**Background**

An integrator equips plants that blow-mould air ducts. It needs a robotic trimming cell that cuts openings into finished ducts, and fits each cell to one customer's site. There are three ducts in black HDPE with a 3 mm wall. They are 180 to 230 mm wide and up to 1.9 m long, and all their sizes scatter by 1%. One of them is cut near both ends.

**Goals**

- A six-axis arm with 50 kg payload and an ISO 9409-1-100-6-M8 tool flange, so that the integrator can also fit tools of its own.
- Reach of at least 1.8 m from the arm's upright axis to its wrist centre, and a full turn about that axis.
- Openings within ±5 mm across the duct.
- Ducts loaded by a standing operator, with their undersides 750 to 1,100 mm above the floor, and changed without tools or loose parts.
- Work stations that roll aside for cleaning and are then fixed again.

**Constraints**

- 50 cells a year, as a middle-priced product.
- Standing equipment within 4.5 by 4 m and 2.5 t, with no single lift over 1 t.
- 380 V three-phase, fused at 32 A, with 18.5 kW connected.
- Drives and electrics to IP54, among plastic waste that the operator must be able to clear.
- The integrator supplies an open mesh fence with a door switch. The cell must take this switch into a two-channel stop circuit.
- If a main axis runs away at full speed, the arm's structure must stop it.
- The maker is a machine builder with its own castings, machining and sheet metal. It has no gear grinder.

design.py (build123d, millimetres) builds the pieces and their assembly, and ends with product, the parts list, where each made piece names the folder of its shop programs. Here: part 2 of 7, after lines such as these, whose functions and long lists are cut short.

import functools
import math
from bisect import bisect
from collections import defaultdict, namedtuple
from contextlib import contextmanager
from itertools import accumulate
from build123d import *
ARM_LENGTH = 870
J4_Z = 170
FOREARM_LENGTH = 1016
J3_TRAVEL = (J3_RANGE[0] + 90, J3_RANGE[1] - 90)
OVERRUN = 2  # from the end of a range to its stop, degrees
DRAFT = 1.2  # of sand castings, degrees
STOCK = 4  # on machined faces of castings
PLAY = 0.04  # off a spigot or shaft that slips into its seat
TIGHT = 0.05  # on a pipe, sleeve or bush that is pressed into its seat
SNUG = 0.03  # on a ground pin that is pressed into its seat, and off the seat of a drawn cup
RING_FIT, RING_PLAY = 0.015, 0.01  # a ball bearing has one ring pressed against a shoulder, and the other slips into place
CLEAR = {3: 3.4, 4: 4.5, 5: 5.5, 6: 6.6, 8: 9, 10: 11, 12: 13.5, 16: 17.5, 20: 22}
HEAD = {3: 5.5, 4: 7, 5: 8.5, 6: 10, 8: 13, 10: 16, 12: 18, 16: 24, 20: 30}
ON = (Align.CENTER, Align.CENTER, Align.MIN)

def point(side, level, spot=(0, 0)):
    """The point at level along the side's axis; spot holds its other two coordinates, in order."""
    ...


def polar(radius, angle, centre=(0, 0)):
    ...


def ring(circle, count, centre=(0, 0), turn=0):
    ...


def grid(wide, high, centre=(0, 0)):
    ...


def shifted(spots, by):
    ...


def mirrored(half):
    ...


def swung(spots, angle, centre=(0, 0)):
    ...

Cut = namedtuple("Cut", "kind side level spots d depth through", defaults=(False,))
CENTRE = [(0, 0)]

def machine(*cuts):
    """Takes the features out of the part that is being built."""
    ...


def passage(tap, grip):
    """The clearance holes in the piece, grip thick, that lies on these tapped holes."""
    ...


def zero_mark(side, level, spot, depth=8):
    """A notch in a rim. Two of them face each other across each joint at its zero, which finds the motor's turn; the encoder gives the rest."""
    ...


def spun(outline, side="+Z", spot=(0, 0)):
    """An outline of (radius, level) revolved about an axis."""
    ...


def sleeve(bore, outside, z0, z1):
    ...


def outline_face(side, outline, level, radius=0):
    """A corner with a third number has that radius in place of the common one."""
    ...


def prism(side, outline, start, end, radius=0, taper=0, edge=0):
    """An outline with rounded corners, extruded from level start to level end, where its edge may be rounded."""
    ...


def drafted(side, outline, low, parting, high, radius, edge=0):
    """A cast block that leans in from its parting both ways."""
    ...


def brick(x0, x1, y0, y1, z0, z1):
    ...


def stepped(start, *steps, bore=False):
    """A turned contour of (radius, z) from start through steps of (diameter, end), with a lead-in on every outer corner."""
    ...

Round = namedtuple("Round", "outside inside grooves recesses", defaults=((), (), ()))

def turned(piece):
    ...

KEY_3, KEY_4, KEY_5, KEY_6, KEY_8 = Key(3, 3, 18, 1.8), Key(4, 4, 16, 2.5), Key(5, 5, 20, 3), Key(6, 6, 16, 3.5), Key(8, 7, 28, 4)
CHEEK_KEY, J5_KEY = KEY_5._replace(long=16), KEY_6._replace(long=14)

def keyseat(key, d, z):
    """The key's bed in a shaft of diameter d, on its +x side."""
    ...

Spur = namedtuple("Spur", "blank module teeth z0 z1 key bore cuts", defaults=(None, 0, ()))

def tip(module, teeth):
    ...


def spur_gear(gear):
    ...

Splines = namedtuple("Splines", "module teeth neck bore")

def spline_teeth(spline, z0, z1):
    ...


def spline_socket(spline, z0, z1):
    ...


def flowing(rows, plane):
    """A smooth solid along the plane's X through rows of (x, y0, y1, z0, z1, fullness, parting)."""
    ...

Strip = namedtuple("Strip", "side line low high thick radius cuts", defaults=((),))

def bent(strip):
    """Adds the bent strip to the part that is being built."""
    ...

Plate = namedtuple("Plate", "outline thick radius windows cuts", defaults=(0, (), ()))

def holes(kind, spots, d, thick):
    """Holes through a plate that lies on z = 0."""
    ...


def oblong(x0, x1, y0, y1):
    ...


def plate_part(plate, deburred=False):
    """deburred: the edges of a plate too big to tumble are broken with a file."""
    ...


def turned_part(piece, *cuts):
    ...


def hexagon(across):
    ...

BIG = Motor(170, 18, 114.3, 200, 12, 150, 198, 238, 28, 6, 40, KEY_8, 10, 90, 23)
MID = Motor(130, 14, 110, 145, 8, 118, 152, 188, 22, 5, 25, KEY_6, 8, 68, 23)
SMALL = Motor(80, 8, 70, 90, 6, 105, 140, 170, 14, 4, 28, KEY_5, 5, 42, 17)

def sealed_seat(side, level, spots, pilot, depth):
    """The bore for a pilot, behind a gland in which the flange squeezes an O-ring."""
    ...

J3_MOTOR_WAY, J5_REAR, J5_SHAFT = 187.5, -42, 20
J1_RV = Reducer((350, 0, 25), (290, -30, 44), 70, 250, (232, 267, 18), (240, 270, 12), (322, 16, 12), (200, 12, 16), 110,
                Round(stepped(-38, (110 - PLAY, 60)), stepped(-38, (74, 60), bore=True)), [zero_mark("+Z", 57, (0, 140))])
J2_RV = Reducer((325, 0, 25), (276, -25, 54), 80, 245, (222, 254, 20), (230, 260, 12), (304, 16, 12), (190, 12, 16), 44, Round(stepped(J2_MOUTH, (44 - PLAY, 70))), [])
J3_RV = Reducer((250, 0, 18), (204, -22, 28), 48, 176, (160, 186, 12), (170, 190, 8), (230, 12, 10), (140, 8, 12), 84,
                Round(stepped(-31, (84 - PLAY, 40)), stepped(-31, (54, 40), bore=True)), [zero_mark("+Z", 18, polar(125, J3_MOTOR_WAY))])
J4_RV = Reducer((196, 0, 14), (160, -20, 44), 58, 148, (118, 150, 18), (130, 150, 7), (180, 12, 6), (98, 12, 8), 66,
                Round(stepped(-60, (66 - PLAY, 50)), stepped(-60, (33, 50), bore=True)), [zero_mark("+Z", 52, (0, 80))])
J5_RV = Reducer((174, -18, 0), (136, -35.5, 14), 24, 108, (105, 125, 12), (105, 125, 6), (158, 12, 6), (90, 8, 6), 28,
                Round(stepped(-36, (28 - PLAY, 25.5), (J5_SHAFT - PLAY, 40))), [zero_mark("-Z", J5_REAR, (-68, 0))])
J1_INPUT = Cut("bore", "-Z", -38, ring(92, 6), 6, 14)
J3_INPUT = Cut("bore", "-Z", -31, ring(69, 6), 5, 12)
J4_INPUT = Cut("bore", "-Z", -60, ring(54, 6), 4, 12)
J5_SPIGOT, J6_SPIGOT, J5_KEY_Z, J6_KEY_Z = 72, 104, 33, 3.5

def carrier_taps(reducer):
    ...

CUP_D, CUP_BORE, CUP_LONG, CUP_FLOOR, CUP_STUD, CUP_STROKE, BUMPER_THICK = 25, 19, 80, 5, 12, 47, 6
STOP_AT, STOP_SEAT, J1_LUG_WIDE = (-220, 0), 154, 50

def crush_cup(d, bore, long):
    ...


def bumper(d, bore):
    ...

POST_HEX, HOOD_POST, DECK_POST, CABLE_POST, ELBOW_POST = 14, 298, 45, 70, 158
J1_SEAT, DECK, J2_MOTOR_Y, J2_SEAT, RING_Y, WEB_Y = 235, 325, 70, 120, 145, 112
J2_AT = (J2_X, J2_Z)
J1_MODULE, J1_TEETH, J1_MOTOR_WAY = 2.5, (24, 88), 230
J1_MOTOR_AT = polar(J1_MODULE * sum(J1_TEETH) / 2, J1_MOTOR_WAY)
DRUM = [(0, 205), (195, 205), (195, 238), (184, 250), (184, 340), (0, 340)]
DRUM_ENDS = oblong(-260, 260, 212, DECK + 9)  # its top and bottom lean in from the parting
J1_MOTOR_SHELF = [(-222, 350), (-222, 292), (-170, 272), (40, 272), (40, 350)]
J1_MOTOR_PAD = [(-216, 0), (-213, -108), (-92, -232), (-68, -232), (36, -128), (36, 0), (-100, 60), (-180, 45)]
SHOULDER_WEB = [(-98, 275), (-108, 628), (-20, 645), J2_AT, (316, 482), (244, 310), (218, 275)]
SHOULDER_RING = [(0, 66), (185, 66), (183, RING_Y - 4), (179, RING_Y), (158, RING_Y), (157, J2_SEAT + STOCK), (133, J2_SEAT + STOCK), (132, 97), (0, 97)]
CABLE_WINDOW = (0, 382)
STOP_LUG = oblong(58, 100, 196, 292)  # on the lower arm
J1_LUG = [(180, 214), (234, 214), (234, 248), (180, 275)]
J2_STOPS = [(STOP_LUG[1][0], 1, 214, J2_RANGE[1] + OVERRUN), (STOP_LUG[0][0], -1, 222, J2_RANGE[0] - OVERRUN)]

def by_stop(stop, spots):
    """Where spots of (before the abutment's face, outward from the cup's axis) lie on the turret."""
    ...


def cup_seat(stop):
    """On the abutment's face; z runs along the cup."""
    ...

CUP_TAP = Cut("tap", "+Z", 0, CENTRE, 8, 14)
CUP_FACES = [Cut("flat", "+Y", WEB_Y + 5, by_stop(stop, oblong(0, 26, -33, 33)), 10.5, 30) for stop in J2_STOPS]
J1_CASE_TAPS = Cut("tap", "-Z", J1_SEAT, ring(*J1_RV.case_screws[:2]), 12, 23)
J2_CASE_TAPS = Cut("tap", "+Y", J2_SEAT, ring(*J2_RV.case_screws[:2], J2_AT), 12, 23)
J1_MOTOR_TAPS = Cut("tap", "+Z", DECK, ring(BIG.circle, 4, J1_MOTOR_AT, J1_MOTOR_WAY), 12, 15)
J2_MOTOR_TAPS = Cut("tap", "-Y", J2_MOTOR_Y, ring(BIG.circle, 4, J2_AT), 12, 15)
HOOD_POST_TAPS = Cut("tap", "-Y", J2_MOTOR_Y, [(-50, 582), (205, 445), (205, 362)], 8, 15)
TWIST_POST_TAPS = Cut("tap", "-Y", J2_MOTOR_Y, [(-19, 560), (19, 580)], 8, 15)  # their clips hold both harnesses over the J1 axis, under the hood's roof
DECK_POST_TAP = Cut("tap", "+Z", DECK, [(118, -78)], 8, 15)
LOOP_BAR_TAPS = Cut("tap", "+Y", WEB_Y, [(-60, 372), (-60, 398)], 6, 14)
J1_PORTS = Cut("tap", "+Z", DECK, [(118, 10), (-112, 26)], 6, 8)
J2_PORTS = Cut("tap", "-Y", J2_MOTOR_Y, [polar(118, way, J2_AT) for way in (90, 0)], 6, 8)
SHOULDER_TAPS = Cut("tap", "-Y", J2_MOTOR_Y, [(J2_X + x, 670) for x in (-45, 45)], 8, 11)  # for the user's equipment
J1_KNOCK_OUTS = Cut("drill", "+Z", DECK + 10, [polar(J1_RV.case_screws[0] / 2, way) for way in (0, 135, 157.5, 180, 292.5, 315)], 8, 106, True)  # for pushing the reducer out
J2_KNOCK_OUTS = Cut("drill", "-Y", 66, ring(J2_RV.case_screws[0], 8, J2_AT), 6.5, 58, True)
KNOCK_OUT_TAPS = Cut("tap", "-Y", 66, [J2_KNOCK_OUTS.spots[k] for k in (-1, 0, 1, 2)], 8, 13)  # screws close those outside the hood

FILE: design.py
TURRET_CUTS = [
    Cut("flat", "-Z", 218, grid(490, 420), 0, 7), Cut("face", "-Z", J1_SEAT, CENTRE, 356, 18), Cut("seat", "-Z", J1_SEAT, CENTRE, J1_RV.body[0], 31), J1_CASE_TAPS,
    Cut("face", "+Z", DECK, [J1_MOTOR_AT], 232, 10), Cut("face", "+Z", DECK, CENTRE, 102, 10),
    Cut("face", "+Z", DECK, [*DECK_POST_TAP.spots, *J1_PORTS.spots], 24, 10),
    *sealed_seat("+Z", DECK, [J1_MOTOR_AT], BIG.pilot, BIG.collar), Cut("bore", "+Z", DECK, [J1_MOTOR_AT], 72, 56),
    Cut("bore", "+Z", DECK - 56, [J1_MOTOR_AT], 26, 4),  # room for the head of the pinion's draw screw
    Cut("seat", "+Z", DECK, CENTRE, 90, 12), Cut("bore", "+Z", DECK, CENTRE, 78, 26),
    J1_MOTOR_TAPS, DECK_POST_TAP, J1_PORTS, Cut("drill", "+Z", DECK, J1_PORTS.spots, 5, 28, True),
    Cut("face", "+Y", J2_SEAT, [J2_AT], 329, 26), Cut("seat", "+Y", J2_SEAT, [J2_AT], J2_RV.body[0], 26), J2_CASE_TAPS,
    Cut("face", "+Y", WEB_Y, [(-60, 379)], 84, STOCK), LOOP_BAR_TAPS,
    Cut("face", "-Y", J2_MOTOR_Y, [J2_AT], 260, STOCK), *sealed_seat("-Y", J2_MOTOR_Y, [J2_AT], BIG.pilot, 28), J2_MOTOR_TAPS,
    Cut("face", "-Y", J2_MOTOR_Y, HOOD_POST_TAPS.spots + TWIST_POST_TAPS.spots, 24, STOCK), HOOD_POST_TAPS, TWIST_POST_TAPS, J2_PORTS, Cut("drill", "-Y", J2_MOTOR_Y, J2_PORTS.spots, 5, 24, True),
    SHOULDER_TAPS, zero_mark("+Y", RING_Y, polar(183, 0, J2_AT), 12),
]
J1_GEAR_ROOM = [(0, 150), (172, 150), (172, 231), (141, 231), (140, 294), (133, 301), (0, 301)]


@functools.cache
def turret_skin():
    with BuildPart() as turret:
        add(spun(DRUM))
        add(drafted("+Y", J1_MOTOR_SHELF, -240, 0, 70, 10) & prism("+Z", J1_MOTOR_PAD, 260, 345, 12))
        add(drafted("+Y", DRUM_ENDS, -240, 0, 240, 10), mode=Mode.INTERSECT)
        add(drafted("+Y", J1_LUG, -J1_LUG_WIDE / 2, 0, J1_LUG_WIDE / 2, 3))
        add(prism("+Y", SHOULDER_WEB, 66, WEB_Y + 3, 24, DRAFT, 5))
        for stop, root, long in zip(J2_STOPS, (50, 100), (72, 40)):  # the front one grows out of the drum
            add(prism("+Y", by_stop(stop, oblong(-long, STOCK, -21, 21)), root, RING_Y, 4, DRAFT))
        add(spun([SHOULDER_RING[0], *SHOULDER_RING[1:4], (0, RING_Y)], "+Y", J2_AT))
        add(spun([(0, RING_Y), *SHOULDER_RING[4:]], "+Y", J2_AT), mode=Mode.SUBTRACT)
        add(spun([(0, 60), (34, 60), (36, 110), (42, 116), (0, 116)], "+Y", CABLE_WINDOW), mode=Mode.SUBTRACT)
    return turret.part


@functools.cache
def turret_casting():
    return turret_skin() - spun(J1_GEAR_ROOM)


def make_turret():
    with BuildPart() as turret:
        add(turret_casting())
        machine(*TURRET_CUTS, *CUP_FACES, J1_KNOCK_OUTS, J2_KNOCK_OUTS, KNOCK_OUT_TAPS)
        for stop in J2_STOPS:
            with Locations(cup_seat(stop)):
                machine(CUP_TAP)
    return turret.part


def pinion(motor, module, teeth, z0, z1, hub, sunk=0, journal=()):
    """A motor's pinion, in the motor's coordinates, with a journal beyond its teeth if it has a bearing there; the draw screw lies in a counterbore, sunk across, or on its end."""
    outside = [(hub, z0), (tip(module, teeth), z1), *journal]
    bore = [(motor.shaft, motor.reach + 1), (sunk, z1)] if sunk else [(motor.shaft, outside[-1][1])]
    return Spur(Round(stepped(motor.collar, *outside), stepped(motor.collar, *bore, bore=True)), module, teeth, z0, z1, motor.key, motor.shaft)


def centre_gear(module, teeth, wide, high, bore, pilot, taps, recessed=False):
    """The wheel on a hollow reducer's input, which enters it 3 deep. The screw heads lie in counterbores, or in a turned recess."""
    outside = [(tip(module, teeth), wide)] + [(pilot + 12, high)] * (high > wide)
    cuts = (Cut("bore", "-Z", 0, taps.spots, HEAD[taps.d] + 1, taps.d + 1), Cut("drill", "-Z", taps.d + 1, taps.spots, CLEAR[taps.d], high - taps.d - 4, True))
    return Spur(Round(stepped(0, *outside), stepped(0, *bore, (pilot, high), bore=True)), module, teeth, 0, wide, cuts=cuts[recessed:])


J1_PINION = pinion(BIG, J1_MODULE, J1_TEETH[0], 28, 54, 44, 40)
J1_WHEEL = centre_gear(J1_MODULE, J1_TEETH[1], 24, 26, [(106, 7), (74, 23)], J1_RV.room, J1_INPUT, recessed=True)


def make_j1_pinion():
    return spur_gear(J1_PINION)


def make_j1_centre_gear():
    return spur_gear(J1_WHEEL)


def post_shape(length):
    return Round([(3.2, -12), (4, -11.2), (4, 0), (POST_HEX / 2 + 1.2, 0), (POST_HEX / 2 + 1.2, length)], grooves=[(6.4, -2.5, 0)])


def post_tap(length):
    return Cut("tap", "+Z", length, CENTRE, 6, 13)


def post(length):
    """A hexagon spacer with an M8 stud below and an M6 hole above."""
    with BuildPart() as part:
        turned(post_shape(length))
        add(prism("+Z", hexagon(POST_HEX), -12, length), mode=Mode.INTERSECT)
        machine(post_tap(length))
    return part.part


def make_hood_post():
    return post(HOOD_POST)


def make_deck_post():
    return post(DECK_POST)


def make_cable_post():
    return post(CABLE_POST)


def make_elbow_post():
    return post(ELBOW_POST)


LOOP_CLIP_TAP = Cut("tap", "+Z", 346, [(-60, 286)], 6, 6, True)
LOOP_BAR = Strip("+X", [(WEB_Y + 3, 410), (WEB_Y + 3, LOOP_CLIP_TAP.level - 3), (298, LOOP_CLIP_TAP.level - 3)], -82, -38, 6, 6, [passage(LOOP_BAR_TAPS, 6)])


def make_loop_bar():
    with BuildPart() as bar:
        bent(LOOP_BAR)
        machine(LOOP_CLIP_TAP)
    return bar.part


HOOD_SHEET, HOOD_SIDE, HOOD_BOTTOM, HOOD_TOP, HOOD_KNEE, HOOD_SLOPE = 2, -229, 342, 654, 0, 18
HOOD_PLAN = [(261, 62), (261, -189), (219, HOOD_SIDE), (-178, HOOD_SIDE), (-244, -150), (-244, 62), (-104, 62)]
HOOD_WALL = Strip("+Z", HOOD_PLAN, HOOD_BOTTOM, HOOD_TOP, HOOD_SHEET, 3, [Cut("drill", "-Y", HOOD_SIDE - 1, HOOD_POST_TAPS.spots, CLEAR[6], HOOD_SHEET, True)])
HOOD_ROOF = Strip("+Y", [(270, HOOD_TOP + 1), (HOOD_KNEE, HOOD_TOP + 1), polar(270, 180 + HOOD_SLOPE, (HOOD_KNEE, HOOD_TOP + 1))], -240, 70, HOOD_SHEET, 3)
HOOD_ROOF_PLAN = [(262, 63), (262, -189.5), (219.5, HOOD_SIDE - 1), (-178.5, HOOD_SIDE - 1), (-245, -150.5), (-245, 63)]


def hood_edge(x):
    return HOOD_TOP + min(0, x - HOOD_KNEE - 1.2) * math.tan(math.radians(HOOD_SLOPE))


def make_hood_wall():
    with BuildPart() as wall:
        bent(HOOD_WALL)
        for a, b in zip([(HOOD_KNEE + 1.2, HOOD_SIDE), *HOOD_PLAN[3:]], HOOD_PLAN[3:]):  # the edge under the sloping roof
            leg = Vector(*b) - Vector(*a)
            add(Plane(a, leg) * prism("+Y", [(0, hood_edge(a[0])), (leg.length + 1, hood_edge(b[0])), (leg.length + 1, HOOD_TOP + 1), (0, HOOD_TOP + 1)], -2.2, 2.2), mode=Mode.SUBTRACT)
    return wall.part


def make_hood_roof():
    slope = Plane((HOOD_KNEE, 0, HOOD_TOP + 1), point("+Y", 0, polar(1, HOOD_SLOPE)), point("+Y", 0, polar(1, 90 + HOOD_SLOPE)))
    rear = [(x / math.cos(math.radians(HOOD_SLOPE)) if x < 0 else 400, y) for x, y in HOOD_ROOF_PLAN if y != -189.5]
    front = [(x if x > 0 else -400, y) for x, y in HOOD_ROOF_PLAN if y != -150.5]
    with BuildPart() as roof:
        bent(HOOD_ROOF)
        add(prism("+Z", front, 500, 700), mode=Mode.INTERSECT)
        add(slope * prism("+Z", rear, -150, 50), mode=Mode.INTERSECT)
    return roof.part


# ---------------------------------------------------------------- lower arm: J2 at the origin, z toward J3
ARM_PARTING, ARM_WALL = 190, 9
J2_FACE, J3_FACE, HUB_PLATE, TOP_PLATE, ARM_PAD, ARM_CAP = J2_SEAT + J2_RV.out, 134, 28, 19, 290, 218
J3_AT = (0, ARM_LENGTH)
# along the arm, back, front, inner face, outer face
SHANK = [(70, -158, 158, 153, 272), (150, -134, 134, 152, 280), (250, -112, 112, 147, 278), (400, -97, 97, 134, 262), (550, -92, 92, 121, 243), (700, -96, 96, 118, 225), (800, -105, 105, 119, 216), (860, -112, 112, 120, 212)]
ALONG_ARM = Plane((0, 0, 0), (0, 0, 1), (0, 1, 0))
J2_HUB = [(0, 150), (175, 150), (179, 154), (180, ARM_PARTING), (177, 268), (171, 282), (158, 288), (0, 288)]
J2_HUB_ROOMS = [[(0, 149), (138, 149), (136, 186), (133, 189), (0, 189)], [(0, 289), (140, 289), (132, 282), (128, 240), (120, J2_FACE + HUB_PLATE + STOCK), (0, J2_FACE + HUB_PLATE + STOCK)]]
J3_HUB = [(0, 116), (121, 116), (125, 120), (127, ARM_PARTING), (126, ARM_CAP + STOCK), (0, ARM_CAP + STOCK)]
J3_HUB_ROOM = [(0, 157), (96, 157), (102, 163), (104, 250), (0, 250)]
# The ear on the J3 hub that the elbow's stops meet: its way from the arm's front, its thickness at the parting, and the radii and end level of its root and its tip
J3_EAR_WAY, J3_EAR_THICK, J3_EAR_STEPS = 65, 28, [(115, 145, J3_HUB[0][1]), (127, 160, 101)]
ARM_PAD_OUTLINE, ARM_WINDOW = oblong(-58, 58, 205, 480), oblong(-36, 36, 285, 460)
ARM_COVER_TAPS = Cut("tap", "+Y", ARM_PAD, grid(94, 130, (0, 385)), 6, 10)
ARM_CLIP_TAP = Cut("tap", "+Y", ARM_PAD, [(19, 235)], 6, 12)
ARM_CAP_TAPS = Cut("tap", "+Y", ARM_CAP, ring(229, 6, J3_AT, 30), 6, 10)
ARM_POST_TAP = Cut("tap", "+Y", 154, [(0, 425)], 8, 13)  # inside the hollow
# Holes by which the casting is held in the mill, and the levels of the plugs that close them
ARM_TOOLING = [Cut("drill", "-Y", 125, grid(36, 130, (0, 372)), 6.5, 35, True), Cut("drill", "-Y", 115, [(-30, 700), (30, 700)], 6.5, 18, True), Cut("drill", "+Y", 228, [(-30, 700), (30, 700)], 6.5, 18, True)]
ARM_PLUG_LEVELS = [(142.5, 142.5, 130.8, 130.8), (118, 118), (224.8, 224.8)]
ARM_DRAINS = Cut("drill", "+Y", 282, [(-75, 173), (75, 173)], 6.5, 24, True)  # at the foot of the hollow
ARM_CUTS = [
    Cut("face", "-Y", 160, CENTRE, 331, 11), Cut("face", "-Y", J2_FACE - 5, CENTRE, 284, 36), Cut("seat", "-Y", J2_FACE - 5, CENTRE, J2_RV.face, 5),
    Cut("drill", "-Y", J2_FACE, carrier_taps(J2_RV).spots, CLEAR[16], HUB_PLATE + STOCK, True),
    Cut("face", "-Y", 124, [J3_AT], J3_RV.body[0], 8), Cut("seat", "-Y", 124, [J3_AT], J3_RV.face, J3_FACE - 124), Cut("seat", "-Y", J3_FACE, [J3_AT], 58, 8), Cut("bore", "-Y", J3_FACE, [J3_AT], 52, 25),
    Cut("drill", "-Y", J3_FACE, ring(*J3_RV.carrier_screws[:2], J3_AT), CLEAR[12], TOP_PLATE + STOCK, True),
    Cut("face", "+Y", J2_FACE + HUB_PLATE, CENTRE, 226, STOCK), Cut("face", "+Y", J3_FACE + TOP_PLATE, [J3_AT], 170, STOCK),
    Cut("face", "+Y", ARM_CAP, [J3_AT], 258, 8), Cut("flat", "+Y", ARM_PAD, oblong(-70, 70, 195, 490), 0, 6), ARM_COVER_TAPS, ARM_CLIP_TAP,
    Cut("face", "+Y", ARM_POST_TAP.level, ARM_POST_TAP.spots, 28, STOCK), zero_mark("-Y", 150, (179, 0), 12), zero_mark("-Y", 116, polar(125, 0, J3_AT), 12),
    *[ARM_CAP_TAPS._replace(spots=[spot for spot in ARM_CAP_TAPS.spots if (spot[1] < ARM_LENGTH - 50) == low], depth=10 + 4 * low, through=low) for low in (False, True)],
]


@functools.cache
def arm_skin():
    with BuildPart() as arm:
        add(flowing([(*row, 7, ARM_PARTING) for row in SHANK], ALONG_ARM))
        add(spun(J2_HUB, "+Y"))
        add(spun(J3_HUB, "+Y", J3_AT))
        add(prism("+Y", ARM_PAD_OUTLINE, 230, ARM_PAD + STOCK, 18, DRAFT))
        add(prism("+Y", STOP_LUG, 180, 119, 5, DRAFT, 3))
        for inner, outer, end in J3_EAR_STEPS:
            add(prism("+Y", swung(oblong(inner, outer, -J3_EAR_THICK / 2, J3_EAR_THICK / 2), J3_EAR_WAY, J3_AT), ARM_PARTING, end, 4, DRAFT))
        for room in J2_HUB_ROOMS:
            add(spun(room, "+Y"), mode=Mode.SUBTRACT)
    return arm.part


@functools.cache
def arm_room():
    """The cored hollow, open at the window and at the J3 hub"""
    rows = [(s, x0 + ARM_WALL, x1 - ARM_WALL, y0 + ARM_WALL, y1 - ARM_WALL, 5.5, ARM_PARTING) for s, x0, x1, y0, y1 in SHANK[1:-1]]
    with BuildPart() as room:
        add(flowing(rows, ALONG_ARM))
        add(spun([(0, 100), (182, 100), (182, 300), (0, 300)], "+Y"), mode=Mode.SUBTRACT)
        add(spun([(0, 100), (112, 100), (108, 160), (0, 160)], "+Y", J3_AT), mode=Mode.SUBTRACT)
        add(spun([(0, 120), (14, 120), (12, ARM_POST_TAP.level + STOCK), (0, ARM_POST_TAP.level + STOCK)], "+Y", ARM_POST_TAP.spots[0]), mode=Mode.SUBTRACT)
        add(spun(J3_HUB_ROOM, "+Y", J3_AT))
        add(prism("+Y", ARM_WINDOW, 220, 325, 16))
    return room.part


@functools.cache
def arm_casting():
    return arm_skin() - arm_room()


def make_lower_arm():
    with BuildPart() as arm:
        add(arm_casting())
        machine(*ARM_CUTS, *ARM_TOOLING, ARM_DRAINS, ARM_POST_TAP)
    return arm.part


def make_hole_plug():
    return turned_part(Round(stepped(-7, (6.65, 0))))


ARM_COVER = Plate([(-56, -93), (56, -93), (56, 105), (18, 105), (18, -15), (-18, -15), (-18, 105), (-56, 105)], 2, 12, (), [holes("drill", grid(94, 130), CLEAR[6], 2)])
ARM_CAP_D, ARM_CAP_HOLES = 248, holes("drill", ring(229, 6, turn=30), CLEAR[6], 2)


def make_arm_cover():
    return plate_part(ARM_COVER)


def make_edge_trim():
    with BuildPart() as trim:
        add(prism("+Z", oblong(-24, 24, -21, 130), -1.5, 3.5, 18))
        add(prism("+Z", oblong(-16.5, 16.5, -13.5, 150), -2, 4, 10.5), mode=Mode.SUBTRACT)
        split(bisect_by=Plane.XZ.offset(-90))
        add(make_arm_cover(), mode=Mode.SUBTRACT)
    return trim.part


def make_arm_cap():
    with BuildPart() as cap:
        Cylinder(ARM_CAP_D / 2, 2, align=ON)
        machine(ARM_CAP_HOLES)
    return cap.part


# ---------------------------------------------------------------- elbow: J3 at the origin, x along the forearm
J3_SEAT, J3_MOTOR_Y, CASE_REAR, CASE_FRONT, CASE_SIDE, J4_SEAT, PLATE_THICK = 86, 24, -4, 52, -108, 112, 16
J4_AT = (0, J4_Z)
J3_MODULE, J3_TEETH = 2, (24, 86)
J3_MOTOR_AT = polar(J3_MODULE * sum(J3_TEETH) / 2, J3_MOTOR_WAY)
WRIST_MODULE, WRIST_CENTRES = 1.5, 60
# For J4, J5 and J6: the motor's way from the forearm's axis, the teeth of pinion and wheel, and where the wheel's teeth begin
WRIST_DRIVES = {"J4": (45, 20, 60, 38), "J5": (135, 28, 52, 20), "J6": (240, 36, 44, 2)}
WRIST_MOTOR_AT = {axis: polar(WRIST_CENTRES, drive[0], J4_AT) for axis, drive in WRIST_DRIVES.items()}
WRIST_RATIO = {axis: -wheel / teeth for axis, (_, teeth, wheel, _) in WRIST_DRIVES.items()}
WRIST_MOTOR_X = CASE_REAR - PLATE_THICK
GEAR_CASE = [(CASE_REAR - 6, 54), (CASE_FRONT + 2, 54), (CASE_FRONT + 2, 300), (20, 300), (CASE_REAR - 6, 286)]
J4_BOSS = [(0, 40), (101, 40), (100, 70), (95, 78), (95, 92), (99, 97), (99, J4_SEAT + 6), (0, J4_SEAT + 6)]
ELBOW_HUB = [(0, 20), (104, 20), (130, 60), (129, J3_SEAT + STOCK), (0, J3_SEAT + STOCK)]
J3_MOTOR_LUG = oblong(-179, -40, -83, 54)
LUG_POCKET = [(-195, -68), (-112, -68), (-143, -35), (-143, 8), (-125, 39), (-195, 39)]
J3_GEAR_ROOM = [(0, 40), (90, 40), (96, 46), (98, 91), (0, 91)]
GEAR_CASE_ROOM = [(-96, 66), (14, 66), (14, 130), (64, 160), (64, 286), (-96, 286)]
J4_GEAR_ROOM = [(0, -45), (44, -45), (44, 51), (37, 53), (37, 72), (68, 74), (74, 80), (75, 150), (0, 150)]
CASE_FLOOR = 57  # the wall before the J4 wheel, which carries the J4 pinion's outboard bearing
J3_CASE_TAPS = Cut("tap", "+Y", J3_SEAT, ring(*J3_RV.case_screws[:2], turn=J3_MOTOR_WAY), 10, 19)
J4_CASE_TAPS = Cut("tap", "+X", J4_SEAT, ring(*J4_RV.case_screws[:2], J4_AT), 6, 13)
J3_MOTOR_TAPS = Cut("tap", "-Y", J3_MOTOR_Y, ring(MID.circle, 4, J3_MOTOR_AT), 8, 14)
MOTOR_PLATE_TAPS = Cut("tap", "-X", CASE_REAR, [(-78, 262), (0, 262), (68, 262), (66, 156), (-81, 152), (-81, 82)], 6, 16)
MOTOR_PLATE_DOWELS = Cut("ream", "-X", CASE_REAR, [(-40, 262), (-50, 80)], 6, 8)  # reamed through motor plate and housing together
BACK_PLATE_TAPS = Cut("tap", "+Y", J3_SEAT, [(24, 280), (30, 150)], 6, 11)
# The J3 stops' block stands on the back plate, in the middle of the arc that the arm's ear never sweeps. Its screws and dowels go into the wall over the lug's pocket
BLOCK_WAY, BLOCK_SCREWS, BLOCK_PINS, LUG_WALL = J3_EAR_WAY + 180 - sum(J3_TRAVEL) / 2, [(-13, 153), (13, 153)], [(-36, 158), (36, 158)], 18
BLOCK_TAPS = Cut("tap", "+Y", J3_SEAT, swung(BLOCK_SCREWS, BLOCK_WAY - 90), 10, LUG_WALL, True)
BLOCK_DOWELS = Cut("ream", "+Y", J3_SEAT, swung(BLOCK_PINS, BLOCK_WAY - 90), 16, LUG_WALL, True)  # reamed through block and housing together
J3_PORTS = Cut("tap", "-Y", J3_MOTOR_Y, [(76, -30), (64, -56)], 6, 8)
GEAR_CASE_PORTS = Cut("tap", "-Y", CASE_SIDE + 2, [(24, WRIST_MOTOR_AT["J5"][1]), (31, 270)], 6, 8)
ELBOW_REAR_FACE = Cut("flat", "-X", CASE_REAR, [(-135, 30), (-17, 30), (15, 76), (15, 106), (58, 135), (115, 135), (115, 315), (-135, 315)], 10.5, 8)
J3_KNOCK_OUTS = Cut("drill", "+Y", J3_SEAT + STOCK, [polar(J3_RV.case_screws[0] / 2, J3_MOTOR_WAY + way) for way in (60, 120, 180, 300)], 6.5, 62, True)
J3_SEAL_SEAT = Cut("seat", "-Y", J3_MOTOR_Y, CENTRE, 72, 10)  # open to the elbow box: the seal goes in, in sight, once the elbow is on its pilot
ELBOW_CUTS = [
    Cut("face", "+Y", J3_SEAT, CENTRE, 262, 20), Cut("flat", "+Y", J3_SEAT, oblong(-200, 39, -110, 320), 0, 6),
    Cut("seat", "+Y", J3_SEAT, CENTRE, J3_RV.body[0], 23), Cut("face", "+Y", 38, CENTRE, 184, 6), Cut("bore", "+Y", 38, CENTRE, 62, 19), Cut("face", "-Y", J3_MOTOR_Y, CENTRE, 76, STOCK), J3_SEAL_SEAT,
    J3_CASE_TAPS, BACK_PLATE_TAPS, BLOCK_TAPS, BLOCK_DOWELS, Cut("flat", "+Y", 98, oblong(28, 124, 130, 210), 0, 4),  # a pad on the J4 boss that it rests on in the mill
    Cut("face", "-Y", J3_MOTOR_Y, [J3_MOTOR_AT], 172, STOCK), *sealed_seat("-Y", J3_MOTOR_Y, [J3_MOTOR_AT], MID.pilot, MID.collar), Cut("bore", "-Y", J3_MOTOR_Y, [J3_MOTOR_AT], 58, 37.5),
    *[J3_MOTOR_TAPS._replace(spots=[spot], through=math.hypot(*spot) < 100) for spot in J3_MOTOR_TAPS.spots],  # two open into the gear room: their screws take thread sealant
    Cut("face", "-Y", J3_MOTOR_Y, J3_PORTS.spots, 22, STOCK), J3_PORTS, Cut("drill", "-Y", J3_MOTOR_Y, J3_PORTS.spots, 5, 16, True),
    Cut("face", "-Y", CASE_SIDE + 2, GEAR_CASE_PORTS.spots, 22, 2), GEAR_CASE_PORTS, Cut("drill", "-Y", CASE_SIDE + 2, GEAR_CASE_PORTS.spots, 5, 40, True),
    ELBOW_REAR_FACE, Cut("bore", "-X", CASE_REAR, [J4_AT], 100, CASE_FLOOR - CASE_REAR), MOTOR_PLATE_TAPS, MOTOR_PLATE_DOWELS,
    *[Cut("bore", "-X", CASE_REAR, [WRIST_MOTOR_AT[axis]], max(tip(WRIST_MODULE, teeth) + 5, 49), min(start + 22, CASE_FLOOR) - CASE_REAR) for axis, (_, teeth, _, start) in WRIST_DRIVES.items()],
    Cut("seat", "-X", CASE_FLOOR, [WRIST_MOTOR_AT["J4"]], 37 - RING_FIT, 7), Cut("bore", "-X", CASE_FLOOR + 7, [WRIST_MOTOR_AT["J4"]], 32, 16),
    Cut("face", "+X", J4_SEAT, [J4_AT], 204, 23), Cut("seat", "+X", J4_SEAT, [J4_AT], J4_RV.body[0], 21), J4_CASE_TAPS,
]


@functools.cache
def elbow_skin():
    with BuildPart() as elbow:
        add(prism("+Y", GEAR_CASE, 0, CASE_SIDE, 10, DRAFT, 6))
        add(prism("+Y", GEAR_CASE, 0, J3_SEAT + STOCK, 10, DRAFT))
        add(spun(J4_BOSS, "+X", J4_AT) & drafted("+Y", oblong(0, J4_SEAT + 5, 0, 300), -110, 0, 110, 0))
        add(spun(ELBOW_HUB, "+Y"))
        add(prism("+Y", J3_MOTOR_LUG, 20, J3_SEAT + STOCK, 16, DRAFT))
        add(spun(J3_GEAR_ROOM, "+Y"), mode=Mode.SUBTRACT)
    return elbow.part


def lug_pocket():
    return prism("+Y", LUG_POCKET, 46, J3_SEAT - LUG_WALL, 6, DRAFT)


def elbow_room():
    return spun(J4_GEAR_ROOM, "+X", J4_AT) + prism("+X", GEAR_CASE_ROOM, 19, 43, 10)


@functools.cache
def elbow_casting():
    return elbow_skin() - elbow_room() - lug_pocket()


def make_elbow_housing():
    with BuildPart() as elbow:
        add(elbow_casting())
        machine(*ELBOW_CUTS, J3_KNOCK_OUTS)
    return elbow.part


J3_PINION = pinion(MID, J3_MODULE, J3_TEETH[0], 17, 35, 34, 32)
J3_WHEEL = centre_gear(J3_MODULE, J3_TEETH[1], 16, 16, [(54, 13)], J3_RV.room, J3_INPUT)
WRIST_PINIONS = {axis: pinion(SMALL, WRIST_MODULE, teeth, start - 1 - WRIST_MOTOR_X, start + 13 - WRIST_MOTOR_X, 24, journal=[(25 - RING_PLAY, CASE_FLOOR + 7 - WRIST_MOTOR_X)] * (axis == "J4"))
                 for axis, (_, teeth, _, start) in WRIST_DRIVES.items()}
J4_WHEEL = centre_gear(WRIST_MODULE, 60, 12, 17, [(37 - RING_FIT, 7), (33, 14)], J4_RV.room, J4_INPUT)
J5_WHEEL = Spur(Round(stepped(0, (tip(WRIST_MODULE, 52), 12), (36, 16), (31, 18)), stepped(0, (24, 18), bore=True)), WRIST_MODULE, 52, 0, 12, KEY_4, 24)
J6_WHEEL = Spur(Round(stepped(-8, (15, -5), (22, 0), (tip(WRIST_MODULE, 44), 12.5)), stepped(-8, (10, 11.5), (17, 12.5), bore=True)), WRIST_MODULE, 44, 0, 12.5, KEY_3, 10)


def make_j3_pinion():
    return spur_gear(J3_PINION)


def make_j3_centre_gear():
    return spur_gear(J3_WHEEL)


def make_j4_pinion():
    return spur_gear(WRIST_PINIONS["J4"])


def make_j5_pinion():
    return spur_gear(WRIST_PINIONS["J5"])


def make_j6_pinion():
    return spur_gear(WRIST_PINIONS["J6"])


def make_j4_wheel():
    return spur_gear(J4_WHEEL)


def make_j5_wheel():
    return spur_gear(J5_WHEEL)


def make_j6_wheel():
    return spur_gear(J6_WHEEL)


MOTOR_PLATE = [(-90, 271), (82, 271), (82, 138), (56, 138), (12, 108), (12, 78), (5, 70), (-90, 70)]
WRIST_MOTOR_TAPS = {axis: Cut("tap", "-X", WRIST_MOTOR_X, ring(SMALL.circle, 4, spot), 6, 10) for axis, spot in WRIST_MOTOR_AT.items()}
MOTOR_PLATE_CUTS = [
    *sealed_seat("-X", WRIST_MOTOR_X, list(WRIST_MOTOR_AT.values()), SMALL.pilot, SMALL.collar), Cut("bore", "-X", WRIST_MOTOR_X, list(WRIST_MOTOR_AT.values()), 60, PLATE_THICK, True),
    *WRIST_MOTOR_TAPS.values(), passage(MOTOR_PLATE_TAPS, PLATE_THICK), MOTOR_PLATE_DOWELS._replace(side="+X", depth=PLATE_THICK, through=True),
    Cut("seat", "+X", CASE_REAR, [J4_AT], 22 + RING_PLAY, 8), Cut("bore", "+X", CASE_REAR, [J4_AT], 19, 14),
]


def make_motor_plate():
    with BuildPart() as plate:
        extrude(outline_face("+X", MOTOR_PLATE, WRIST_MOTOR_X, 7), PLATE_THICK)
        machine(*MOTOR_PLATE_CUTS)
    return plate.part


def inset(outline, by):
    """An anticlockwise outline with every side moved inward."""
    corners = []
    for a, b, c in zip([outline[-1], *outline], outline, [*outline[1:], outline[0]]):
        n, m = (Vector(p[1] - q[1], q[0] - p[0]).normalized() for p, q in ((a, b), (b, c)))
        corner = Vector(*b) + (n + m) * (by / (1 + n.dot(m)))
        corners.append((corner.X, corner.Y))
    return corners


BOX_WALL, BOX_SIDE, BOX_FRONT = 6, -160, -11
BOX_UPPER = [(30, 286), (-195, 288), (-262, 238), (-332, 122), (-372, 52), (-336, -68), (-280, -108), (30, -99)]
BOX_LOWER = [(54, 52), (-12, 52), (-42, 68), (-150, 104), (-282, 112), (-366, 50), (-332, -65), (-278, -104), (-30, -97), (54, -80)]
BOX_BULGE = [(-16, 225), (-95, 232), (-135, 190), (-135, 125), (-40, 82), (-16, 80)]
BOX_TAPS = Cut("tap", "+Y", J3_SEAT, [(-40, 275), (-191, 277), (-322, 117), (-327, -61), (-200, -95)], 6, 12)
LID_TAPS = Cut("tap", "-Y", BOX_SIDE, [(-278, 96), (-348, 45), (-318, -55), (-140, -84), (-28, -80), (-20, 38), (-150, 88)], 5, 10, True)
BOX_WINDOW = [(-40, 34), (-150, 76), (-274, 83), (-334, 40), (-308, -47), (-270, -75), (-40, -69)]
BOX_CUTS = [Cut("flat", "+Y", J3_SEAT, oblong(-390, 10, -125, 305), 0, STOCK + 1), BOX_TAPS, Cut("flat", "-Y", BOX_SIDE, oblong(-375, 65, -115, 120), 0, STOCK), LID_TAPS]


@functools.cache
def box_skin():
    with BuildPart() as box:
        add(prism("-Y", BOX_UPPER, J3_SEAT + STOCK, CASE_SIDE, 22, DRAFT, 12))
        add(brick(BOX_FRONT, 60, -200, 100, -150, 320), mode=Mode.SUBTRACT)
        add(prism("-Y", BOX_LOWER, J3_SEAT + STOCK, BOX_SIDE - 3, 16, DRAFT))
        add(prism("-Y", BOX_BULGE, CASE_SIDE + 1, CASE_SIDE - 6, 12, 30))
    return box.part


@functools.cache
def box_room():
    with BuildPart() as room:
        add(prism("-Y", inset(BOX_UPPER, BOX_WALL), J3_SEAT + STOCK, CASE_SIDE + BOX_WALL, 16, DRAFT, 6))
        add(brick(BOX_FRONT + 1, 60, -200, 100, -150, 320), mode=Mode.SUBTRACT)
        add(prism("-Y", inset(BOX_LOWER, BOX_WALL), J3_SEAT + STOCK, BOX_SIDE + 10, 11, DRAFT, 4))
        add(prism("-Y", BOX_WINDOW, BOX_SIDE + 15, BOX_SIDE - 10, 14, DRAFT))
        add(spun([(0, 17), (107, 17), (133, 57), (133, 95), (0, 95)], "+Y"))
        for spot in BOX_TAPS.spots:
            add(spun([(0, 48), (9, 60), (9.5, 95), (0, 95)], "+Y", spot), mode=Mode.SUBTRACT)
    return room.part


@functools.cache
def box_casting():
    return box_skin() - box_room()


BOX_CLIP_TAPS = Cut("tap", "-Y", CASE_SIDE - 4, [(-40, 205), (-112, 165)], 6, 10, True)
BOX_SPARE_TAP = Cut("tap", "-Y", CASE_SIDE - 6, [(-46, 137)], 6, 12, True)  # for a further clip; a screw closes it
BOX_ENTRY = Cut("tap", "+X", 52.5, [(-8, 19)], 16, 8, True)  # for the gland of a user's cable; a plug closes it
BOX_CUTS += [Cut("face", "-Y", BOX_CLIP_TAPS.level, BOX_CLIP_TAPS.spots, 60, 3), BOX_CLIP_TAPS, BOX_SPARE_TAP]


def make_elbow_box():
    with BuildPart() as box:
        add(box_casting())
        machine(*BOX_CUTS, BOX_ENTRY)
    return box.part


LID_OUTLINE = [(-10, 45), (-43, 62), (-150, 97), (-280, 105), (-358, 48), (-326, -61), (-276, -97), (-18, -89)]
LID_THICK, LID_CROWN = 6, -176
LID_BAND = oblong(-246, -190, -74, 80)
LID_CUTS = [Cut("flat", "+Y", BOX_SIDE, oblong(-370, 0, -110, 115), 0, STOCK), Cut("face", "-Y", BOX_SIDE - LID_THICK, LID_TAPS.spots, 12, 3), passage(LID_TAPS, LID_THICK)]


@functools.cache
def lid_casting():
    with BuildPart() as lid:
        add(prism("-Y", LID_OUTLINE, BOX_SIDE + 3, BOX_SIDE - LID_THICK - 1, 10, 2, 1.5))
        add(prism("-Y", inset(BOX_WINDOW, -5), BOX_SIDE - LID_THICK, LID_CROWN, 18, 20, 3))
        add(prism("-Y", LID_BAND, BOX_SIDE - LID_THICK, LID_CROWN - 6, 14, 20, 3))
        add(prism("-Y", BOX_WINDOW, BOX_SIDE + 3, LID_CROWN + 6, 14, 15, 2), mode=Mode.SUBTRACT)
    return lid.part


def make_elbow_lid():
    with BuildPart() as lid:
        add(lid_casting())
        machine(*LID_CUTS)
    return lid.part


ELBOW_POST_SPOT = (-135, 64)
BACK_PLATE_NOTCH = 254
BACK_PLATE = Plate([(38, 290), *BOX_UPPER[1:-1], (38, -99)], 3, 20, (), (
    holes("drill", [*BOX_TAPS.spots, *BACK_PLATE_TAPS.spots], CLEAR[6], 3), holes("drill", [ELBOW_POST_SPOT], CLEAR[8], 3), holes("drill", CENTRE, BACK_PLATE_NOTCH, 3),
    holes("drill", BLOCK_TAPS.spots, CLEAR[10], 3), holes("drill", BLOCK_DOWELS.spots, CLEAR[16], 3)))


def make_back_plate():
    return plate_part(BACK_PLATE)


# The J3 stops are like those of J1 and J2, but smaller. The block lies on z = 0, with J3 at the origin and y outward; the ear meets each cup squarely
J3_CUP_D, J3_CUP_BORE, J3_CUP_LONG, J3_CUP_RADIUS, J3_CUP_Y = 16, 12, 56, 146, 108
J3_CUP = crush_cup(J3_CUP_D, J3_CUP_BORE, J3_CUP_LONG)
BLOCK_SEAT, BLOCK_HIGH, BLOCK_GRIP = J3_SEAT + BACK_PLATE.thick, 27, 16
J3_EAR_STOPPED = (J3_TRAVEL[1] - J3_TRAVEL[0]) / 2 + OVERRUN - 90  # the ear's way, seen from the block, as it touches a bumper


def by_j3_cup(spots):
    """Where spots of (outward from the cup's axis, behind its seat) lie on the block."""
    seat = J3_EAR_THICK / 2 - (ARM_PARTING - J3_CUP_Y) * math.tan(math.radians(DRAFT)) + BUMPER_THICK + J3_CUP_LONG
    return swung(shifted(spots, (J3_CUP_RADIUS, seat)), J3_EAR_STOPPED)


BLOCK_OUTLINE, BLOCK_R = mirrored(by_j3_cup([(-20, 0), (12, 0), (12, 23)])), 3
BLOCK_CUTS = [Cut("bore", "+Z", BLOCK_HIGH, BLOCK_SCREWS, 17.5, BLOCK_HIGH - BLOCK_GRIP), Cut("drill", "-Z", 0, BLOCK_SCREWS, CLEAR[10], BLOCK_GRIP, True), Cut("ream", "-Z", 0, BLOCK_PINS, BLOCK_DOWELS.d, BLOCK_HIGH, True)]

J3_CUP_SEATS = [Plane((way * x, y, J3_CUP_Y - BLOCK_SEAT), (0, 0, 1), (*polar(1, way * J3_EAR_STOPPED - 90), 0)) for x, y in by_j3_cup(CENTRE) for way in (1, -1)]


def make_j3_stop_block():
    with BuildPart() as block:
        extrude(outline_face("+Z", BLOCK_OUTLINE, 0, BLOCK_R), BLOCK_HIGH)
        machine(*BLOCK_CUTS)
        for seat in J3_CUP_SEATS:
            with Locations(seat):
                machine(CUP_TAP)
    return block.part


def make_j3_crush_cup():
    return turned_part(J3_CUP)


def make_j3_bumper():
    return turned_part(bumper(J3_CUP_D, J3_CUP_BORE))


# ---------------------------------------------------------------- forearm: z along J4, from the point above J3
FOREARM_ROOT, FOREARM_END, NECK_END = J4_SEAT + J4_RV.out, 760, 876
FOREARM_SKIN = [(0, 160), (79, 160), (79, 188), (62, 190), (61, 215), (62, 300), (61, 520), (58, 715), (64, 735), (64, FOREARM_END + 5), (0, FOREARM_END + 5)]
FOREARM_ROOM = [(0, 120), (38, 120), (38, 202), (52, 228), (52, 520), (49, 705), (38, 735), (38, 805), (0, 805)]
FOREARM_TAPS = Cut("tap", "-Z", FOREARM_ROOT, carrier_taps(J4_RV).spots, 8, 23)
NECK_TAPS = Cut("tap", "+Z", FOREARM_END, ring(112, 8), 6, 14)
FOREARM_TOP_TAP = Cut("tap", "+Y", 61, [(0, 355)], 6, 10, True)  # for the user's fittings
FOREARM_CUTS = [
    Cut("face", "+Y", FOREARM_TOP_TAP.level, FOREARM_TOP_TAP.spots, 14, 2), FOREARM_TOP_TAP,
    Cut("face", "-Z", FOREARM_ROOT - 3, CENTRE, 164, 7), Cut("seat", "-Z", FOREARM_ROOT - 3, CENTRE, J4_RV.face, 3),
    FOREARM_TAPS, zero_mark("-Z", FOREARM_ROOT - 3, (0, 79)),
    Cut("face", "+Z", FOREARM_END, CENTRE, 134, 6), Cut("seat", "+Z", FOREARM_END, CENTRE, 88, 5), NECK_TAPS,
]


def forearm_skin():
    return spun(FOREARM_SKIN) & drafted("+X", oblong(-100, 100, 162, FOREARM_END + STOCK), -90, 0, 90, 0)


@functools.cache
def forearm_casting():
    return forearm_skin() - spun(FOREARM_ROOM)


def make_forearm():
    with BuildPart() as forearm:
        add(forearm_casting())
        machine(*FOREARM_CUTS)
    return forearm.part


NECK = Round([(43.5, FOREARM_END - 4), (44 - PLAY / 2, FOREARM_END - 3.5), (44 - PLAY / 2, FOREARM_END), (63.5, FOREARM_END), (64, FOREARM_END + 0.5), (64, 773), (63, 774), (50, 774), (50, 800), (58, 816), (58, NECK_END - 1), (57, NECK_END), (27.5 - PLAY / 2, NECK_END), (27.5 - PLAY / 2, NECK_END + 5.5), (27, NECK_END + 6)],
             stepped(FOREARM_END - 4, (82, NECK_END - 14), (44, NECK_END + 6), bore=True))
WRIST_TAPS = Cut("tap", "-X", NECK_END - FOREARM_LENGTH, ring(69, 12), 6, 21)
WRIST_DOWELS = Cut("ream", "-X", WRIST_TAPS.level, [(-45, 0), (45, 0)], 8, 10)  # they carry J4's torque, and are reamed through neck and housing together
FLUTE = 11  # the way of the driver to the neck's screws, along the neck and past the wrist housing's flange
NECK_CUTS = [Cut("face", "+Z", 774, NECK_TAPS.spots, FLUTE, NECK_END - 774), Cut("drill", "+Z", NECK_END, WRIST_TAPS.spots, CLEAR[6], 14, True),
             WRIST_DOWELS._replace(side="+Z", level=NECK_END), Cut("drill", "-Z", FOREARM_END, NECK_TAPS.spots, CLEAR[6], 14, True)]


def make_wrist_neck():
    return turned_part(NECK, *NECK_CUTS)


# The J5 drive tube and the J6 centre shaft. Each is located by a ball bearing at the rear, and slides on a spline at its mitre pinion as the forearm warms
# The tube is two lengths of drawn tube, faced and reamed, between two turned ends and a middle piece; all are pressed together, so nothing warps. It is hollow, so its key is lower than DIN 6885 gives.
# The shaft is one length of hardened and ground shafting, 12 h6 with annealed ends, and runs in two sealed needle bearings in the tube, at mid-span and at the front.
TUBE_SPLINE, SHAFT_SPLINE = Splines(1, 24, 21.3, 23), Splines(0.6, 17, 8.5, 9.7)
TUBE_REAR, TUBE_FRONT, SHAFT_REAR, SHAFT_FRONT = 16, FOREARM_LENGTH - 60, -11.5, FOREARM_LENGTH - 83
TUBE_END, TUBE_NOSE, STEADY_LONG, SHAFT_SHOULDER, SHAFT_END_LONG, SPIGOT = 56, 66, 20, 26, 56, 25
TUBE_SPLINE_LONG, TUBE_NECK_END = 14, 26
TUBE_SPIGOT, SHAFT_D, SHAFT_SEAT = 20.04, 12, 10 - RING_PLAY
FRONT_SEAT, STEADY_SEAT, SEALED_NEEDLES = 50, 3, 14  # the shoulders for the two sealed needle bearings, and their width
TUBE_REAR_END = Round(stepped(0, (24 - PLAY, 22.2), (25 - RING_PLAY, 29), (28, TUBE_END), (TUBE_SPIGOT, TUBE_END + SPIGOT)), stepped(0, (17, TUBE_END + SPIGOT), bore=True), [(22.9, 2.7, 4)])
TUBE_FRONT_END = Round(stepped(0, (tip(TUBE_SPLINE.module, TUBE_SPLINE.teeth), TUBE_NECK_END), (28, TUBE_NOSE), (TUBE_SPIGOT, TUBE_NOSE + SPIGOT)),
                       stepped(0, (17.5, 45), (14, FRONT_SEAT), (16 - SNUG, FRONT_SEAT + SEALED_NEEDLES), (16.5, TUBE_NOSE + SPIGOT), bore=True), [(TUBE_SPLINE.neck, TUBE_SPLINE_LONG, TUBE_NECK_END)])
STEADY_BUSH = Round(stepped(-SPIGOT, (TUBE_SPIGOT, 0), (28, STEADY_LONG), (TUBE_SPIGOT, STEADY_LONG + SPIGOT)), stepped(-SPIGOT, (14, STEADY_SEAT), (16 - SNUG, STEADY_SEAT + SEALED_NEEDLES), (16.5, STEADY_LONG + SPIGOT), bore=True))
TUBE_KEY_Z, SHAFT_KEY_Z = 12.7, 15.5
TUBE_LENGTH, SHAFT_LENGTH = (TUBE_FRONT - TUBE_REAR - TUBE_END - STEADY_LONG - TUBE_NOSE) / 2, SHAFT_FRONT - SHAFT_REAR - SHAFT_END_LONG
Quill = namedtuple("Quill", "bore outside long socket")
DRIVE_TUBE = Quill(18, 28, TUBE_LENGTH, 20)
CENTRE_SHAFT = Round(stepped(0, (SHAFT_D, SHAFT_LENGTH)))
# The keyed end and the spline sleeve are pressed on the shaft, which centres them; a spring pin through each carries the torque.
SLEEVE_D, SLEEVE_SOCKET, SLEEVE_SPLINE, SLEEVE_PIN = 16, 18, 19, 4
SPLINE_SLEEVE = Round(stepped(-SLEEVE_SOCKET, (SLEEVE_D, SLEEVE_SPLINE)), stepped(-SLEEVE_SOCKET, (SHAFT_D - SNUG, 0), (SHAFT_SPLINE.bore, SLEEVE_SPLINE), bore=True))
SHAFT_END = Round(stepped(0, (SHAFT_SEAT, SHAFT_SHOULDER), (SHAFT_D, SHAFT_END_LONG - 4), (SLEEVE_D, SHAFT_END_LONG + SLEEVE_SOCKET)),
                  [(0, SHAFT_END_LONG), ((SHAFT_D - SNUG) / 2, SHAFT_END_LONG), *stepped(0, (SHAFT_D - SNUG, SHAFT_END_LONG + SLEEVE_SOCKET), bore=True)[2:]])
SHAFT_END_TAP = Cut("tap", "-Z", 0, CENTRE, 4, 10)
SLEEVE_PIN_HOLE, END_PIN_HOLE = (Cut("drill", "+X", SLEEVE_D / 2, [(0, z)], SLEEVE_PIN, SLEEVE_D, True) for z in (-SLEEVE_SOCKET / 2, SHAFT_END_LONG + SLEEVE_SOCKET / 2))
SHAFT_PIN_HOLES = Cut("drill", "+X", SHAFT_D / 2, [(0, SLEEVE_SOCKET / 2), (0, SHAFT_LENGTH - SLEEVE_SOCKET / 2)], SLEEVE_PIN, SHAFT_D, True)
THRUST_FLANGE = 1.3  # between the tube's end and the J6 wheel; the bush takes thrust only, and its bore clears the shaft
THRUST_BUSH = Round(stepped(-THRUST_FLANGE, (22, 0), (17 + TIGHT, 12)), stepped(-THRUST_FLANGE, (13, 12), bore=True))


def quill(size):
    with BuildPart() as tube:
        add(sleeve(size.bore, size.outside, 0, size.long))
        machine(*[Cut("seat", side, level, CENTRE, size.socket, SPIGOT + 1) for side, level in (("-Z", 0), ("+Z", size.long))])
    return tube.part


def make_drive_tube():
    return quill(DRIVE_TUBE)


def make_centre_shaft():
    return turned_part(CENTRE_SHAFT, SHAFT_PIN_HOLES)


def make_shaft_end():
    with BuildPart() as end:
        turned(SHAFT_END)
        keyseat(KEY_3, 10, SHAFT_KEY_Z)
        machine(SHAFT_END_TAP, END_PIN_HOLE)
    return end.part


def make_spline_sleeve():
    with BuildPart() as part:
        turned(SPLINE_SLEEVE)
        spline_socket(SHAFT_SPLINE, 0, SLEEVE_SPLINE)
        machine(SLEEVE_PIN_HOLE)
    return part.part


def make_tube_rear_end():
    with BuildPart() as end:
        turned(TUBE_REAR_END)
        keyseat(KEY_4, 24, TUBE_KEY_Z)
    return end.part


def make_tube_front_end():
    with BuildPart() as end:
        turned(TUBE_FRONT_END)
        spline_teeth(TUBE_SPLINE, 0, TUBE_SPLINE_LONG)
    return end.part


def make_thrust_bush():
    return turned_part(THRUST_BUSH)


def make_steady_bush():
    return turned_part(STEADY_BUSH)


# ---------------------------------------------------------------- wrist: its centre at the origin, x along the forearm, y along J5
NOSE_R, NOSE_SIDE = 54, 42
WRIST_CONE = [(0, -146), (57, -146), (57, -138), (45, -117), (36, -90), (35, -30), (0, -30)]
NOSE = [(0, -NOSE_SIDE - 5), (NOSE_R, -NOSE_SIDE - 5), (NOSE_R, NOSE_SIDE + 5), (0, NOSE_SIDE + 5)]
NOSE_ROOM = [(0, -75), (32, -75), (32, -33), (41, -22), (46, -9), (46, 9), (41, 22), (32, 33), (19, 33), (19, 75), (0, 75)]
WRIST_ROOM = [(0, -175), (23, -175), (22, -30), (0, -30)]
J5_CARRIER_TAPS = Cut("tap", "-Y", -NOSE_SIDE, carrier_taps(J5_RV).spots, 6, 13.5)
TRUNNION_TAPS = Cut("tap", "+Y", NOSE_SIDE, ring(57, 4), 4, 9, True)
NOSE_PLUG = Cut("tap", "+X", NOSE_R, CENTRE, 16, 11, True)  # grease filler
WRIST_CUTS = [
    Cut("face", "-X", WRIST_TAPS.level, CENTRE, 120, 7), Cut("seat", "-X", WRIST_TAPS.level, CENTRE, 55 + RING_PLAY, 98), Cut("bore", "-X", WRIST_TAPS.level, CENTRE, 49, 104), WRIST_TAPS,
    WRIST_DOWELS, Cut("bore", "-X", WRIST_TAPS.level, NECK_TAPS.spots, FLUTE, 16),
    Cut("face", "-Y", -NOSE_SIDE, CENTRE, 114, 6), Cut("seat", "-Y", -NOSE_SIDE, CENTRE, J5_SPIGOT, 16), J5_CARRIER_TAPS,
    Cut("face", "+Y", NOSE_SIDE, CENTRE, 114, 6), Cut("seat", "+Y", NOSE_SIDE, CENTRE, 46, 10), TRUNNION_TAPS, NOSE_PLUG,
]


@functools.cache
def wrist_skin():
    nose = spun(NOSE, "+Y") & drafted("+Z", grid(140, 2 * (NOSE_SIDE + STOCK)), -60, 0, 60, 0)
    return nose + (spun(WRIST_CONE, "+X") & drafted("+Z", grid(288, 140), -60, 0, 60, 0))


@functools.cache
def wrist_casting():
    return wrist_skin() - spun(NOSE_ROOM, "+Y") - spun(WRIST_ROOM, "+X")


def make_wrist_housing():
    with BuildPart() as housing:
        add(wrist_casting())
        machine(*WRIST_CUTS)
    return housing.part


BEARING_SPACER = Round(stepped(0, (54.8, 72)), stepped(0, (49.5, 72), bore=True))


def make_bearing_spacer():
    return turned_part(BEARING_SPACER)


# Straight mitre gears: the apex at the origin, the body below it, a tooth on +x. back: the turned contour behind the teeth; tail: the bore behind a bearing seat. Shims behind the hubs set the backlash
# The J6 pinion runs in two ball bearings of its own inside the J5 pinion, so both are located in the wrist housing.
Mitre = namedtuple("Mitre", "teeth wide back bore key grooves tail recesses", defaults=((), (), ()))
MITRE_MODULE = 2.5
PINION_BEARINGS, PINION_SHOULDER, J5_PINION_TAIL = (-55, -37), -29, -74  # where the two 6001 begin, and where the front one ends
STEM_TAIL, STEM_NECK, STEM_JOURNAL = -79, (-66, -58), 12 - RING_PLAY
J5_MITRE_PINION = Mitre(24, 9, stepped(J5_PINION_TAIL, (35 + RING_FIT, -42), (40, -34))[:-2] + [(20, -34)], 28 - RING_FIT, None, [(33, -63.6, -62)],
                        [(TUBE_SPLINE.bore, PINION_BEARINGS[0])], [(29.4, PINION_SHOULDER - 0.05, PINION_SHOULDER + 1.25)])
J6_MITRE_PINION = Mitre(16, 8, stepped(STEM_TAIL, (tip(SHAFT_SPLINE.module, SHAFT_SPLINE.teeth), STEM_NECK[1]), (STEM_JOURNAL, PINION_SHOULDER + 1), (17, -24))[:-2] + [(8.5, -24)], 0, None,
                        [(SHAFT_SPLINE.neck, *STEM_NECK), (11.5, PINION_BEARINGS[0] - 1.05, PINION_BEARINGS[0] + 0.05)])
PINION_SPACER = Round(stepped(0, (27.8, 10)), stepped(0, (24, 10), bore=True))
J5_MITRE_GEAR = Mitre(24, 9, [(19.5, -40), (20, -39.5), (20, -34)], J5_SHAFT, J5_KEY)
J6_MITRE = Mitre(16, 8, [(9.5, -42), (10, -41.5), (10, -24)], 10, KEY_3)
MITRE_JOURNAL = 15 - RING_PLAY
MITRE_SHAFT = Mitre(16, 8, stepped(-71.5, (15 - PLAY, -48), (MITRE_JOURNAL, -30), (20, -24))[:-2] + [(10, -24)], 0, CHEEK_KEY, [(14.3, -69.8, -68.5)])
MITRE_KEY_Z = -58.5


def mitre_cone(gear):
    """Heel tip, toe tip and the foot of the toe, as (radius, z)."""
    r, step = MITRE_MODULE * gear.teeth / 2, MITRE_MODULE * math.sqrt(0.5)
    toe = 1 - gear.wide / (r * math.sqrt(2))
    return (r + step, step - r), (toe * (r + step), toe * (step - r)), (toe * (r - 1.4 * step), -toe * (r + 1.4 * step))
